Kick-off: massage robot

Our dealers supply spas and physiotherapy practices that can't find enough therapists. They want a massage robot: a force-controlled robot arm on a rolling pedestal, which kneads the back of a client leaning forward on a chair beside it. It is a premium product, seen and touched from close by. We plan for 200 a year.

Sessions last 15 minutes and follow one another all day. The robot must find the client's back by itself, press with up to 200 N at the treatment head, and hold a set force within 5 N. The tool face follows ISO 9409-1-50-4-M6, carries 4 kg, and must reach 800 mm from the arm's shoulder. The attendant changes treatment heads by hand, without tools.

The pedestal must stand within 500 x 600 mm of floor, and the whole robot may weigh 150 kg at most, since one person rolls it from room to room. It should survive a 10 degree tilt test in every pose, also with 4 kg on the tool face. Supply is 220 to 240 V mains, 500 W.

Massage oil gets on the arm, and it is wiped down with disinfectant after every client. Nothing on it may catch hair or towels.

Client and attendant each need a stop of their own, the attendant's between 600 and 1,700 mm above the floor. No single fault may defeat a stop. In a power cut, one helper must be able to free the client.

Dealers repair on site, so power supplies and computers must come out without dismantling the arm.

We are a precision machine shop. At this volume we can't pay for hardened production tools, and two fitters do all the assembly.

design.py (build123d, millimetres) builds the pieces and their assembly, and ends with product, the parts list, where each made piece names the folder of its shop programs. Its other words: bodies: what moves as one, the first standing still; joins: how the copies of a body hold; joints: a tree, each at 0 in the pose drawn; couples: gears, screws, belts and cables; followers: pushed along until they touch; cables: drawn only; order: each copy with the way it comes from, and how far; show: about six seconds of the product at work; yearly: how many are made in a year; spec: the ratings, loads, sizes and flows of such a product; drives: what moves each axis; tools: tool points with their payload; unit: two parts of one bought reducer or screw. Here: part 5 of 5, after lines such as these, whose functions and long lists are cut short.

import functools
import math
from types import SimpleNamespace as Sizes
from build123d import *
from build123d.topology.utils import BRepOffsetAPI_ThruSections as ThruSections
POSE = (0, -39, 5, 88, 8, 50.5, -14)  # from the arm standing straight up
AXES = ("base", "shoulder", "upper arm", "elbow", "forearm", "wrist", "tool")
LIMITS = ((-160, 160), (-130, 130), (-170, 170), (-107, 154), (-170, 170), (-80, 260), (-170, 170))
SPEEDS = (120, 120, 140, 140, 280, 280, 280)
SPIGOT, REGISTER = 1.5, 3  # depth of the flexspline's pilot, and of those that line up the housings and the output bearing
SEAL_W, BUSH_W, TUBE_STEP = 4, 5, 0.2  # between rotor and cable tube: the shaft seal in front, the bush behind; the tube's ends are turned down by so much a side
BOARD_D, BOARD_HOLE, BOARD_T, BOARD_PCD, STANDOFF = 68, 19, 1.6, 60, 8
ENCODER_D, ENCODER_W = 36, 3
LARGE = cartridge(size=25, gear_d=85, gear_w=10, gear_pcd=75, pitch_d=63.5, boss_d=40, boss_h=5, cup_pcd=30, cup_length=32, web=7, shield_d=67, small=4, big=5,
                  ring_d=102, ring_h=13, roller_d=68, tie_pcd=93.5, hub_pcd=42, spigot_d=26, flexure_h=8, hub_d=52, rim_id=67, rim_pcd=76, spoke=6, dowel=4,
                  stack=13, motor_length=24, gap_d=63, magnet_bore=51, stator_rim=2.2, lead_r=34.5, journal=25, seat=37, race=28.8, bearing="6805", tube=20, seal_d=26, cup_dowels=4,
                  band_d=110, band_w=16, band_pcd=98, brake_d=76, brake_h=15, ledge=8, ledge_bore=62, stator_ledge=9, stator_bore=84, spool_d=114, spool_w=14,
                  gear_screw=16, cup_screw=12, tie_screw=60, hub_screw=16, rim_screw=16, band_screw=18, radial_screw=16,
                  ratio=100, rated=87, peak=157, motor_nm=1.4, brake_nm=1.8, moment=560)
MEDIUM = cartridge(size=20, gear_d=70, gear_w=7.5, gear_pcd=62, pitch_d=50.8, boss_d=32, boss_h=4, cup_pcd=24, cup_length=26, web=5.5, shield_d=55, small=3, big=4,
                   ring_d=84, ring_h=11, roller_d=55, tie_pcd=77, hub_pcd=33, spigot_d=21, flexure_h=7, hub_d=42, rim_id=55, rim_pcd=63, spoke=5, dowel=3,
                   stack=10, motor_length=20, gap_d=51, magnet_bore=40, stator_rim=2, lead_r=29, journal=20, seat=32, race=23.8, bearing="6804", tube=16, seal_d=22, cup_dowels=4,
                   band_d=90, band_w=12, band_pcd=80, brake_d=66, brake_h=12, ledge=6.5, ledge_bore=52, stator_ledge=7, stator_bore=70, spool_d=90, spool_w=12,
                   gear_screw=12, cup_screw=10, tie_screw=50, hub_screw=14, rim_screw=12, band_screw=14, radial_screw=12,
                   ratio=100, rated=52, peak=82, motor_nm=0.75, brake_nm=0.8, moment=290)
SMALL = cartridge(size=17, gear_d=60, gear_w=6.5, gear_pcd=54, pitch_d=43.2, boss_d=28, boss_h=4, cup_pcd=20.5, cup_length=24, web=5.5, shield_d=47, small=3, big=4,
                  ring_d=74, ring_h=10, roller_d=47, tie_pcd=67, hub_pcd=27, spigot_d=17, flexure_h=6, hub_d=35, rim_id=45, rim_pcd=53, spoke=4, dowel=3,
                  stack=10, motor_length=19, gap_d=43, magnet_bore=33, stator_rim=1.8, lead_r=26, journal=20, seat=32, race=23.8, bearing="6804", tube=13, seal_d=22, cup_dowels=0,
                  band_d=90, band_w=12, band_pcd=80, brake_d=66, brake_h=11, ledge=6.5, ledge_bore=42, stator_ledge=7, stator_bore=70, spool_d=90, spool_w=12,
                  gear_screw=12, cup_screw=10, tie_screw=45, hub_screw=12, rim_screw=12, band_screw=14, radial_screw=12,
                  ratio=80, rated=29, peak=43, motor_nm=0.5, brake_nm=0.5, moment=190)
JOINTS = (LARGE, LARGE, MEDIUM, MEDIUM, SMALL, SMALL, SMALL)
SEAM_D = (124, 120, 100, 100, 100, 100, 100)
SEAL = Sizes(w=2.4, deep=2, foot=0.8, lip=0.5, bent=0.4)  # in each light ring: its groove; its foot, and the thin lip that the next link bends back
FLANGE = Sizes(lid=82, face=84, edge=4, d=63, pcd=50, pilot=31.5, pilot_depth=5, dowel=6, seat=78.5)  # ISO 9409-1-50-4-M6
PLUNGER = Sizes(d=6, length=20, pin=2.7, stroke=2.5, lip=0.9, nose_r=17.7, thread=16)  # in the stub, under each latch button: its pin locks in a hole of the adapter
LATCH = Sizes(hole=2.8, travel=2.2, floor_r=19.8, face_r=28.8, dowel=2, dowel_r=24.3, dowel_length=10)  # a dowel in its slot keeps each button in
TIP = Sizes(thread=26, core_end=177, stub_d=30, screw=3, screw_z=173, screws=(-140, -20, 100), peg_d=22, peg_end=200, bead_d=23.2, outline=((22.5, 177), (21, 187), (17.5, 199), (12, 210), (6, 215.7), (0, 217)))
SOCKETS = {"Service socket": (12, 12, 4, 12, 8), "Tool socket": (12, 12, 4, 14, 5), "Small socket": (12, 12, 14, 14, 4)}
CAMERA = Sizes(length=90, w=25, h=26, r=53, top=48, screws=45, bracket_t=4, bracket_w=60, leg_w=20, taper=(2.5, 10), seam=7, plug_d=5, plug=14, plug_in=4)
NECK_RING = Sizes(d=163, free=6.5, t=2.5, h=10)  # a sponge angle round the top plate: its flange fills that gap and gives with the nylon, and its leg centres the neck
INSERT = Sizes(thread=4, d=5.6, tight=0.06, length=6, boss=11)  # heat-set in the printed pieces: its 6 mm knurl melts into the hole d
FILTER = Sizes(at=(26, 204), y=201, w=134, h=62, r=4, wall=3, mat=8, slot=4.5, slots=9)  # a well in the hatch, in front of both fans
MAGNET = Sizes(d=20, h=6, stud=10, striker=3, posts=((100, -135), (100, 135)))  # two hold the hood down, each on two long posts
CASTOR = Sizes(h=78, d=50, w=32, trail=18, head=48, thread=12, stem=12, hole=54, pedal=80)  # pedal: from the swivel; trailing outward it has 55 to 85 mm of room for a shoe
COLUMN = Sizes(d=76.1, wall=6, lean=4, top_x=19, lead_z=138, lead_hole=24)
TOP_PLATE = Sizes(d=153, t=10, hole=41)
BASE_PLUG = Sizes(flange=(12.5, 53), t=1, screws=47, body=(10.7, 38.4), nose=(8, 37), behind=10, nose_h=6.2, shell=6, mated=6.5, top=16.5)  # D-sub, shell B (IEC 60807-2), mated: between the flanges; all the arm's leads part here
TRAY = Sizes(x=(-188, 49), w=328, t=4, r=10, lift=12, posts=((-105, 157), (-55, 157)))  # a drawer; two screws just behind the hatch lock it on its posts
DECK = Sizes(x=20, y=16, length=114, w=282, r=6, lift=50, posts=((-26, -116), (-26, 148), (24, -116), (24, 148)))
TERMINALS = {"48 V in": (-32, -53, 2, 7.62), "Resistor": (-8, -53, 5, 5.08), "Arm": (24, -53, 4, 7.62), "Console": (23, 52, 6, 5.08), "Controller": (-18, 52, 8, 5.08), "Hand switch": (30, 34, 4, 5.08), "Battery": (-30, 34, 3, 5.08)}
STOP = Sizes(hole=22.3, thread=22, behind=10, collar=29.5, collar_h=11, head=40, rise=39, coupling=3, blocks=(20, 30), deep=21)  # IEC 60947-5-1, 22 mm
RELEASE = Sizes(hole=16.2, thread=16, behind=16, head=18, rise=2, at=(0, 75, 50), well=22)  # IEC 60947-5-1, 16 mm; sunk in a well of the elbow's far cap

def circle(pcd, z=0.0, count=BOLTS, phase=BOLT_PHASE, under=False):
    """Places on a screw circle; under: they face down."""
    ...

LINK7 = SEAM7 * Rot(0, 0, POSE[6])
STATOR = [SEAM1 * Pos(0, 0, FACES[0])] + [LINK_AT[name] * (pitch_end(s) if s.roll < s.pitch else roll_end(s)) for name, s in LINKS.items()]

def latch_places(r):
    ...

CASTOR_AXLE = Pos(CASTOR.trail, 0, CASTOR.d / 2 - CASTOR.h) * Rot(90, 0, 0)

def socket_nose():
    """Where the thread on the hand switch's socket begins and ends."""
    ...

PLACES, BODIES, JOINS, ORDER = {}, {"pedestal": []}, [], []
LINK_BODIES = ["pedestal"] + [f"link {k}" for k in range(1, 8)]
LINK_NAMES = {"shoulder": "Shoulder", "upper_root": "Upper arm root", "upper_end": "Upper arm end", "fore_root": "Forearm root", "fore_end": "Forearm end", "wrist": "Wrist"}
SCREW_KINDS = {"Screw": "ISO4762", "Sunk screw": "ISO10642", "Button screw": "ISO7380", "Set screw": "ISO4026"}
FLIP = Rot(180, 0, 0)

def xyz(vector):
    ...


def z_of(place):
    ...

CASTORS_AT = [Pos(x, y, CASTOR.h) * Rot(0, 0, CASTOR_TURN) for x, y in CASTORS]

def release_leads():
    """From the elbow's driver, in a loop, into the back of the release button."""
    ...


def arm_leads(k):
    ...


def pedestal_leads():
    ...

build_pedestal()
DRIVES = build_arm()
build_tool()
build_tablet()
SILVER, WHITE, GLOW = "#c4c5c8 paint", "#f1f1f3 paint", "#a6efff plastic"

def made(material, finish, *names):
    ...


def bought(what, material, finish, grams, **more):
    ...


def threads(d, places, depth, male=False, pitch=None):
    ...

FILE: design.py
def cartridge_pieces(j, grams):
    size, g = j.size, iter(grams)
    gear = f"strain wave reducer, high-torque hollow cup component set {size}, {j.ratio} to 1, {j.rated} N m, boss and wave generator bored to order"
    motor = f"frameless torque motor {j.gear_d} x {j.stack}, bore {j.magnet_bore}, {j.motor_nm} N m, 48 V"
    roller = f"sealed crossed roller bearing with screw holes {j.tube} x {j.ring_d} x {j.ring_h}, {j.moment} N m"
    brake = f"flat spring-applied brake {j.brake_nm} N m, 48 V 7 W, D bore {j.hub_seat}, {j.brake_d} x {j.brake_h}"
    ring_threads = threads(j.big, circle(j.hub_pcd, j.ring_top), j.ring_h - 2.5) + threads(j.big, circle(j.cup_pcd, j.ring_foot + SPIGOT, phase=0, under=True), j.ring_h - 2.5)
    return {
        **made("aluminium 6061-T6", "aluminium", f"Motor housing {size}", f"Gear housing {size}", f"End shield {size}", f"Spool {size}"),
        **made("aluminium 7075-T6", "aluminium", f"Rotor shaft {size}"),
        **made("stainless steel 420", "ground steel", f"Torque flexure {size}"),
        **made("stainless steel 304", "stainless steel", f"Cable tube {size}"),
        f"Circular spline {size}": bought(gear, "cast iron", "grey steel", next(g)),
        f"Flexspline {size}": bought(gear, "alloy steel", "bright steel", next(g)),
        f"Wave generator {size}": bought(gear, "bearing steel", "bright steel", next(g)),
        f"Stator {size}": bought(motor, "laminated silicon steel, copper", "copper", next(g)),
        f"Magnet ring {size}": bought(motor, "steel ring with neodymium magnets", "nickel", next(g)),
        f"Roller outer ring {size}": bought(roller, "bearing steel", "ground steel", next(g)),
        f"Roller inner ring {size}": bought(roller, "bearing steel", "ground steel", next(g), threads=ring_threads),
        f"Brake body {size}": bought(brake, "mild steel S235", "zinc steel", next(g), threads=threads(3, circle(BOARD_PCD, j.brake_back, 3, 0, under=True), 7.5)),
        f"Brake disc {size}": bought(brake, "steel hub, aluminium disc with linings", "black plastic", next(g)),
        f"Gauge amplifier {size}": bought("potted strain gauge amplifier 3.3 V with 24-bit converter, temperature sensor and serial output", "epoxy", "black plastic", 1),
        f"Shaft seal {j.tube}": bought(f"low-friction radial lip seal {j.tube} x {j.seal_d} x {SEAL_W}", "rubber NBR", "black rubber", 1),
        f"Tube bush {j.tube}": bought(f"PTFE plain bush {j.tube_seat} x {j.tube + 1} x {BUSH_W}", "PTFE", "white plastic", 0.4),
        f"Inner ring {j.bearing}": {"bought": f"BEARING {j.bearing}"},  # with two rubbing seals (2RS): the front one shuts the gear's grease off from motor and brake
        f"Outer ring {j.bearing}": {"bought": f"BEARING {j.bearing}"},
        f"Wave washer {j.seat}": bought(f"wave spring washer for a {j.seat} mm bearing, free height 2.6", "spring steel", "blackened steel", 0.5, flexible=True),
        f"Motor encoder ring {j.journal}": bought(f"magnetic encoder ring {ENCODER_D}, bore {j.hub_seat}, absolute 17 bit", "steel", "blackened steel", 10),
        f"Output encoder ring {j.tube}": bought(f"magnetic encoder ring {ENCODER_D}, bore {j.tube_seat}, absolute 19 bit", "steel", "blackened steel", 14),
    }


def socket_piece(name, what, grams):
    thread, _, _, behind, _ = SOCKETS[name]
    return bought(what, "brass", "nickel", grams, threads=threads(thread, [Location()], behind, male=True, pitch=1) + nose_thread(True) * (name == "Small socket"))


def nose_thread(male):
    start, end = socket_nose()
    return threads(12, [Pos(0, 0, end)], end - start, male, pitch=1)


def nut_piece(thread, pitch, height, grams):
    return bought(f"panel nut M{thread} x {pitch}", "brass", "nickel", grams, threads=threads(thread, [Pos(0, 0, height)], height, pitch=pitch))


def post_piece(d, length, stud, grams):
    return bought(f"male-female hexagon standoff M{d} x {length} + {stud}, brass", "brass", "brass", grams, threads=threads(d, [Location()], stud, male=True) + threads(d, [Pos(0, 0, length)], stud))


CASTOR_NAME = f"swivel castor {CASTOR.d} x {CASTOR.w}, M12 stem, polyurethane tread, total brake with long pedal, 100 kg"
STOP_NAME = "mushroom-head emergency stop switch for a 22 mm hole, 40 mm head, twist release, short body with two NC blocks"
PLUNGER_NAME = f"spring plunger M{PLUNGER.d} x {PLUNGER.length}, pin, slot, steel, 6 to 19 N"
TABLET_NAME = "tablet computer 10 inch with Wi-Fi, charged by USB"
PIECES = {
    **cartridge_pieces(LARGE, (175, 75, 160, 332, 120, 420, 320, 310, 20)),
    **cartridge_pieces(MEDIUM, (95, 42, 72, 192, 72, 245, 185, 180, 16)),
    **cartridge_pieces(SMALL, (60, 31, 38, 138, 54, 178, 124, 160, 15)),
    **made("aluminium A356", SILVER, "Arm base", *LINK_NAMES.values()),
    **made("PA12", WHITE, "Head cap", "Latch button", "Inlet surround", "Service hatch", *[f"{name} cap" for name in LINK_NAMES.values()]),
    **made("PA12", SILVER, "Left neck panel", "Right neck panel", "Front neck panel"),
    **made("PA12", "white plastic", "Left hood guide", "Right hood guide", "Left hood post", "Right hood post", "Left spine guide", "Right spine guide", "Hatch frame", "Tray rail"),
    **made("PA12", "#f2c200 paint", "Stop console"),
    **made("resin", GLOW, "Lens", *[f"Light ring {d}" for d in set(SEAM_D)]),
    **made("aluminium 6061-T6", "#c4c5c8 aluminium", "Last link", "Tool flange", "Tool coupling", "Tool adapter", "Camera bracket"),
    **made("aluminium 6061-T6", "aluminium", "Tub spacer"),
    **made("aluminium 5052-H32", "aluminium", "Socket plate"),
    **made("acetal (POM)", "#ececee plastic", "Tip body", "Tip core"),
    **made("acetal (POM)", "white plastic", "Cable funnel"),
    **made("silicone", "#e9e7e8 rubber", "Tip"),
    **made("silicone", "#c4c5c8 rubber", "Socket lid"),
    **made("PA6", WHITE, "Tub"),
    **made("PA6", SILVER, "Hood"),
    **made("mild steel S235", "dark grey paint", "Floor plate", "Keel", "Ballast plate", "Foot plate", "Column", "Front gusset", "Side gusset", "Head plate", "Tablet boss"),
    **made("mild steel S235", "zinc steel", "Top plate", "Inlet panel", "Tray", "Deck", "Shim plate"),
    **made("FR4", "green plastic", "Driver board", "Safety board"),
    **{f"LED strip {d}": bought(f"blue COB LED strip 12 V 2 W, 3 mm wide, for a ring of {d}", "polyimide", GLOW, 3) for d in set(SEAM_D)},
    **{f"Face seal {d}": bought(f"thin-lipped V-ring face seal {d - 4} x {SEAL.w}, greased", "rubber NBR", "#a6efff rubber", 1) for d in set(SEAM_D)},
    **{name: {"bought": f"{SCREW_KINDS[name.rsplit(' ', 1)[0]]} {name.split()[-1]}"} for name in PLACES if name.rsplit(" ", 1)[0] in SCREW_KINDS},
    **{name: {"bought": f"ISO2338 {name.split()[-1]}"} for name in PLACES if name.startswith("Dowel")},
    "Lock washer": bought("toothed lock washer DIN 6797 A4.3", "spring steel", "zinc steel", 0.2),
    "Earth lug": bought("crimp ring terminal (earth lug) M4, 1.5 mm2", "copper", "tin", 0.8),
    "Nut M4": {"bought": "ISO4032 M4"},
    "Nut M6": {"bought": "ISO4032 M6"},
    "Grommet": bought(f"push-in cable grommet for a {COLUMN.lead_hole} mm hole", "rubber EPDM", "black rubber", 3),
    "Magnet": bought(f"neodymium pot magnet {MAGNET.d} x {MAGNET.h} with M6 stud, 100 N", "steel", "nickel", 15, threads=threads(6, [Location()], MAGNET.stud, male=True)),
    "Striker": bought(f"steel striker disc {MAGNET.d} x {MAGNET.striker} for a pot magnet", "steel", "zinc steel", 7),
    "Hand switch": bought("hand-held stop switch with latching mushroom head, two NC contacts, on 4 m of coiled cord", "PA6", "red plastic", 90),
    "Hand switch plug": bought("M12 cable plug, 4 poles", "brass", "nickel", 18, threads=nose_thread(False)),
    "Release button": bought("flush push button for a 16 mm hole, one NO contact, 2 A", "brass", "nickel", 12, threads=threads(RELEASE.thread, [Location()], RELEASE.behind, male=True, pitch=1)),
    "Release nut": nut_piece(RELEASE.thread, 1, 3, 3),
    "Release battery": bought("DC back-up unit with battery, charger, converter and fuse, 48 V 1.5 A, 15 Wh, buffer time 15 minutes", "ABS", "black plastic", 220),
    "Insert M4": bought(f"knurled heat-set threaded insert M{INSERT.thread} x {INSERT.length}, for a {INSERT.d} mm hole", "brass", "brass", 0.7, threads=threads(INSERT.thread, [Location()], INSERT.length)),
    "Filter mat": bought(f"washable filter foam {FILTER.mat} mm, 30 ppi, cut to size", "foam", "#d9dadc rubber", 2),
    "Neck ring": bought(f"self-adhesive sponge angle profile {NECK_RING.h} x {(NECK_RING.d - TOP_PLATE.d) / 2:g}, closed-cell foam, cut to length", "foam", "#d9dadc rubber", 6),
    **{f"Base {half}": bought(f"combination D-sub {half} 21W1: twenty turned contacts of 7.5 A, and one coaxial", "steel", "tin", 14) for half in ("socket", "plug")},
    "Large washer": bought("large washer ISO 7093 M6, 6.4 x 18 x 1.6", "steel", "zinc steel", 3),
    "Standoff": post_piece(3, STANDOFF, 6, 2),
    "Jack post": bought(f"D-sub jack post M3 x {BASE_PLUG.mated} + 6, for a front-mounted socket", "brass", "nickel", 1.5,
                        threads=threads(3, [Location()], 6, male=True) + threads(3, [Pos(0, 0, BASE_PLUG.mated)], BASE_PLUG.mated - 1)),
    "Short post": post_piece(6, TRAY.lift, 10, 9),
    "Long post": post_piece(6, DECK.lift, 10, 44),
    "Bus plug": bought("keyed latching plug and socket, 8 poles in two rows, 2 mm pitch, 13 A on paired poles", "PA6", "black plastic", 2),
    "Motor plug": bought("keyed latching plug and socket, 3 poles, 30 A, with 3 mm click-in contacts", "PA6", "yellow plastic", 2),
    "Signal plug": bought("keyed latching plug and socket, 4 poles, 1.25 mm pitch, 1 A", "PA6", "white plastic", 0.3),
    "Tool plug": bought("keyed latching plug and socket, 2 poles, 2 mm pitch, 3 A", "PA6", "black plastic", 0.4),
    "Coax plug": bought("micro coaxial plug and socket U.FL with lock, 50 ohm, 6 GHz", "brass", "gold", 0.1),
    "Strain gauge": bought("foil strain gauge, shear half bridge 2 x 1000 ohm, compensated for martensitic steel", "polyimide", "#c98a2b plastic", 0.02),
    "Plunger body": bought(PLUNGER_NAME, "mild steel", "blackened steel", 2.75, threads=threads(PLUNGER.d, [Location()], PLUNGER.length, male=True)),
    "Plunger pin": bought(PLUNGER_NAME, "hardened steel", "hardened steel", 0.25),
    "Encoder reader": bought("magnetic encoder reader with two heads, 5 V", "epoxy", "black plastic", 1),
    "Power terminal": bought("pluggable terminal block, 2 poles, 7.62 mm, 20 A", "PA6", "green plastic", 6),
    "Arm terminal": bought("pluggable terminal block, 4 poles, 7.62 mm, 20 A", "PA6", "green plastic", 12),
    **{f"Terminal {poles}": bought(f"pluggable terminal block, {poles} poles, 5.08 mm, 12 A", "PA6", "green plastic", 2 * poles) for _, _, poles, pitch in TERMINALS.values() if pitch < 6},
    "Service socket": socket_piece("Service socket", "circular panel socket M12, X-coded, 8 poles, Ethernet", 9),
    "Tool socket": socket_piece("Tool socket", "circular panel socket M12, 5 poles, 48 V 2 A", 9),
    "Small socket": socket_piece("Small socket", "circular panel socket M12, 4 poles, for the client's hand switch", 12),
    "Small socket nut": nut_piece(12, 1, 3, 2),
    "Button nut": nut_piece(STOP.thread, 1.5, 6, 9),
    "Stop button": bought(STOP_NAME, "PA6", "red plastic", 35, threads=threads(STOP.thread, [Location()], STOP.behind, male=True, pitch=1.5)),
    "Stop contacts": bought(STOP_NAME, "PA6", "black plastic", 25),
    "Mains inlet": bought("IEC appliance inlet with two-pole switch, T4A fuse in a drawer, and filter, C14, 250 V", "PA6", "black plastic", 45),
    "Loudspeaker": bought("loudspeaker 40 mm, 4 ohm 3 W", "steel", "black plastic", 30),
    "Microphone": bought("electret microphone 10 mm", "aluminium", "aluminium", 1),
    "Light bar": bought("blue LED light bar 24 V 0.5 W", "FR4", GLOW, 0.5),
    "Fan": bought("axial fan 60 x 60 x 25 with closed corners, 24 V 2 W, 38 m3/h", "PBT-GF30", "black plastic", 60),
    "Drive supply": bought("enclosed power supply 230 V to 48 V, 600 W, with brackets", "aluminium", "aluminium", 1000),
    "Logic supply": bought("enclosed power supply 230 V to 24 V, 108 W, with brackets", "aluminium", "aluminium", 340),
    "Braking resistor": bought("aluminium-housed braking resistor 10 ohm 100 W with NC thermostat, 120 C", "aluminium", "gold", 110),
    "Arm controller": bought("fanless real-time controller 24 V 15 W with fieldbus master, four inputs, two relay contacts and switched outputs", "aluminium", "dark grey paint", 520),
    "Vision computer": bought("fanless vision and voice computer 24 V 40 W with Wi-Fi, audio and a powered GMSL2 camera port", "aluminium", "black paint", 650),
    "Depth camera": bought("stereo depth camera 90 x 25 x 26 with GMSL2 link, 12 V 3 W over the same coax", "aluminium", "#5c5f63 paint", 75,
                           threads=threads(3, [Pos(0, y, 0) * FLIP for y in (-CAMERA.screws / 2, CAMERA.screws / 2)], 5.5)),
    "Camera plug": bought("straight push-on coaxial plug MCX, 50 ohm", "brass", "gold", 1.5),
    "Tablet": bought(TABLET_NAME, "aluminium", "#c9cacd aluminium", 400),
    "Tablet screen": bought(TABLET_NAME, "glass", "black plastic", 90),
    "Tablet holder": bought("tablet holder arm with rubber-lined corner claw, for one M8 screw", "aluminium", "#c9cacd aluminium", 130),
    "Tablet claw": bought("sprung, rubber-lined corner clip for the tablet holder", "aluminium", "#c9cacd aluminium", 80),
    "Castor head": bought(CASTOR_NAME, "zinc steel", "zinc steel", 120, threads=threads(CASTOR.thread, [FLIP], CASTOR.stem, male=True)),
    "Castor fork": bought(CASTOR_NAME, "zinc steel", "zinc steel", 135),
    "Castor wheel": bought(CASTOR_NAME, "polyurethane", "black rubber", 75),
}


def hinge(name, on_body, moves, frame, **more):
    return {"name": name, "type": "hinge", "on": on_body, "moves": moves, "at": xyz(frame.position), "axis": xyz(z_of(frame)), **more}


def slide(name, frame, **more):
    return {**hinge(name, "link 7", name, frame, range=[-LATCH.travel, 0], **more), "type": "slide"}


product = {
    "name": "Massage robot",
    "yearly": 200,
    "pieces": PIECES,
    "bodies": BODIES,
    # The arm's screws are class 12.9, and all screws take thread locker. The caps and the cartridges' static faces are shut with a bead of sealant, which isn't drawn
    "joins": JOINS,
    # Each axis has its whole range. Low down the shoulder needs the elbow opened, and beyond 180 degrees the wrist needs the camera turned outward: the controller sees to both.
    "joints": [*[hinge(axis, LINK_BODIES[k], LINK_BODIES[k + 1], STATOR[k], range=[end - POSE[k] for end in LIMITS[k]]) for k, axis in enumerate(AXES)],
               *[hinge(f"{axis} rotor", LINK_BODIES[k], f"rotor {k + 1}", STATOR[k]) for k, axis in enumerate(AXES)],
               *[hinge(f"swivel {k}", "pedestal", f"fork {k}", at, holds_by=[f"Castor head-{k}", f"Castor fork-{k}"]) for k, at in enumerate(CASTORS_AT, 1)],
               *[hinge(f"wheel {k}", f"fork {k}", f"wheel {k}", at * CASTOR_AXLE, holds_by=[f"Castor fork-{k}", f"Castor wheel-{k}"]) for k, at in enumerate(CASTORS_AT, 1)],
               *[slide(f"latch {k}", LINK7 * at, holds_by="hand") for k, at in enumerate(latch_places(0), 1)],
               *[slide(f"plunger {k}", LINK7 * at) for k, at in enumerate(latch_places(0), 1)]],
    "followers": [{"joint": f"plunger {k}", "between": [f"Plunger pin-{k}", f"Latch button-{k}"], "toward": 1} for k in (1, 2)],  # the spring is inside the plunger
    "couples": [{"follows": f"{axis} rotor", "drive": axis, "ratio": -j.ratio, "between": [drive.generator, drive.cup], "unit": True} for axis, j, drive in zip(AXES, JOINTS, DRIVES)],
    # rated, peak: the gear's own, at 2000 rpm and in starting; the motors give more. The controller asks for 123, 64 and 39 N m at most.
    "drives": [{"joint": axis, "by": [drive.stator, drive.magnets], "rated": j.rated, "peak": j.peak, "speed": speed, "brake": True} for axis, j, drive, speed in zip(AXES, JOINTS, DRIVES, SPEEDS)],
    # The castors' stance is narrow. Trailing inward, they let it tip at 14 degrees as drawn, at 8.5 (68 N m) stretched sideways, and there at 4.1 (35 N m) with 4 kg.
    # So a safety-rated zone keeps the flange ahead of the nose and within 500 mm of the middle: in it the worst is 10.8 degrees (91 N m) with the treatment tip, and 7.5 (65 N m) with 4 kg.
    # The controller keeps tip force, turning and a stop on the brakes under two thirds of what would lift a castor: stretched out, the flange moves at 250 mm/s at most,
    # and the tip gives its 200 N straight down as far as 180 mm ahead of the nose.
    "tools": [{"on": "Tool flange-1", "at": xyz((LINK7 * Pos(0, 0, FLANGE.face)).position), "payload_kg": 4}],

    # Rails
    #   230 V, 500 W: the inlet's fuse and switch feed both supplies; its earth goes to a lug on the panel's stud, and a second lead from there to the frame, which carries the arm's base.
    #   The black leads to the supplies have three cores each, live, neutral and earth, and are drawn as one
    #   48 V, 12.5 A: drive supply -> safety board -> orange lead -> base plug, and on from driver to driver, as three rails with one ground:
    #     ARM, for the motors and the tool socket, through two transistor switches in series; the last driver switches the socket, behind a 3 A fuse of its own;
    #     HOLD, 2 A, through two force-guided relays in series and by no other way, for the brakes and to permit the gate drivers;
    #     LOGIC, 2 A, which a stop leaves on, for controllers, sensors and light rings (0.53 A). Without mains the battery feeds it (red and black leads; the white one charges it).
    #   24 V, 4.5 A: logic supply -> arm controller, vision computer.
    # Each driver board: its motor by the black lead (three phases), its brake by the red and black pair (48 V from HOLD, closed without power),
    #   its two gauge amplifiers by the grey and purple pairs (3.3 V and data), its light ring by the blue and white pair (12 V, from the board's converter); the reader of both encoder rings is soldered on it.
    #   Each amplifier reads the gauges on two spokes as a full bridge (white leads), about 0.35 mV/V at rated torque; in the sum of both, side load and bending drop out.
    # Data: arm controller -> violet lead, chained through the seven drivers; the controller also serves the service socket and the vision computer.
    #   Camera: vision computer -> black coaxial lead, with 12 V on it. In the arm it is stranded micro-coax made for hinges, which takes 180 degrees on 30 mm; it runs from driver to driver,
    #   so each joint twists its own length, which is changed alone. The tablet talks by Wi-Fi, and the computer charges it by the white lead (5 V, 2 A).
    # Stop: the button on the console, 745 mm above the floor, and the client's hand switch each have two NC channels (yellow leads); nothing runs without the hand switch.
    #   Either channel cuts ARM and HOLD: the gate drivers go dead and the brakes close, whatever the motors feed back.
    #   The controller enables each channel, and reads both relays' back contacts and both switches' outputs, by the grey lead.
    #   The safety board switches the braking resistor across ARM above 54 V; the resistor's thermostat (white pair) drops both channels.
    # Release: the button in the elbow's far cap (blue pair) feeds the elbow's brake alone, from LOGIC (0.15 A), also without mains; the other six stay shut. That driver opens it only on a fresh press
    #   and while its torque sensor shows that the helper carries the forearm (about 60 N at the tip), and shuts it as soon as the forearm sinks. A button that is closed at rest bars the next session.
    # Cooling: both fans draw in through the hatch's filter, and the air leaves by the vents and the inlet panel's slots, 2200 mm2 in all: about 25 m3/h, or 15 K at 120 W.
    # Fans and light bar: the arm controller's 24 V outputs. Loudspeaker and microphone: the vision computer.
    # The orange and violet leads are loose bundles of PTFE strands, which twist between one plug and the next; each bundle is drawn as one lead
    # In the pedestal the leads are tied to column and posts; those of the base plug, the fans and the elbow's cap have 150 mm of slack, and those that leave the tray 400; ties, slack and the cord's coils aren't drawn
    "cables": [*pedestal_leads(), *release_leads(), *[cable for k in range(7) for cable in arm_leads(k)]],
    "order": ORDER,
    "show": [{"light": True, "seconds": 0.3},
             {"move": {"base": 25, "shoulder": 8, "elbow": -10, "wrist": 14, "tool": -90}, "seconds": 1.2},  # scans the back
             {"move": {"base": -12, "shoulder": -12, "upper arm": -8, "elbow": 2, "forearm": 10, "wrist": 14, "tool": 90}, "seconds": 1.6},
             {"move": {"shoulder": -20, "elbow": 4, "wrist": 24}, "seconds": 0.8},  # presses
             {"move": {"base": -6, "upper arm": 4, "elbow": 9, "forearm": -10, "wrist": 28, "tool": 40}, "seconds": 0.7},  # kneads
             {"move": {"base": -12, "upper arm": -8, "elbow": 1, "forearm": 12, "wrist": 21, "tool": 90}, "seconds": 0.7},
             {"move": {axis: 0 for axis in AXES}, "seconds": 1.3}],
    "spec": {"grams": 120000,
             "volts": 230, "watts": 500, "mates": [["Tool flange-1", "PCD 50"]],
             "loads": [{"on": "Tip-1", "newtons": 200, "way": xyz(-z_of(LINK7)), "at": xyz((LINK7 * Pos(0, 0, TIP.outline[-1][1])).position)}]},
}
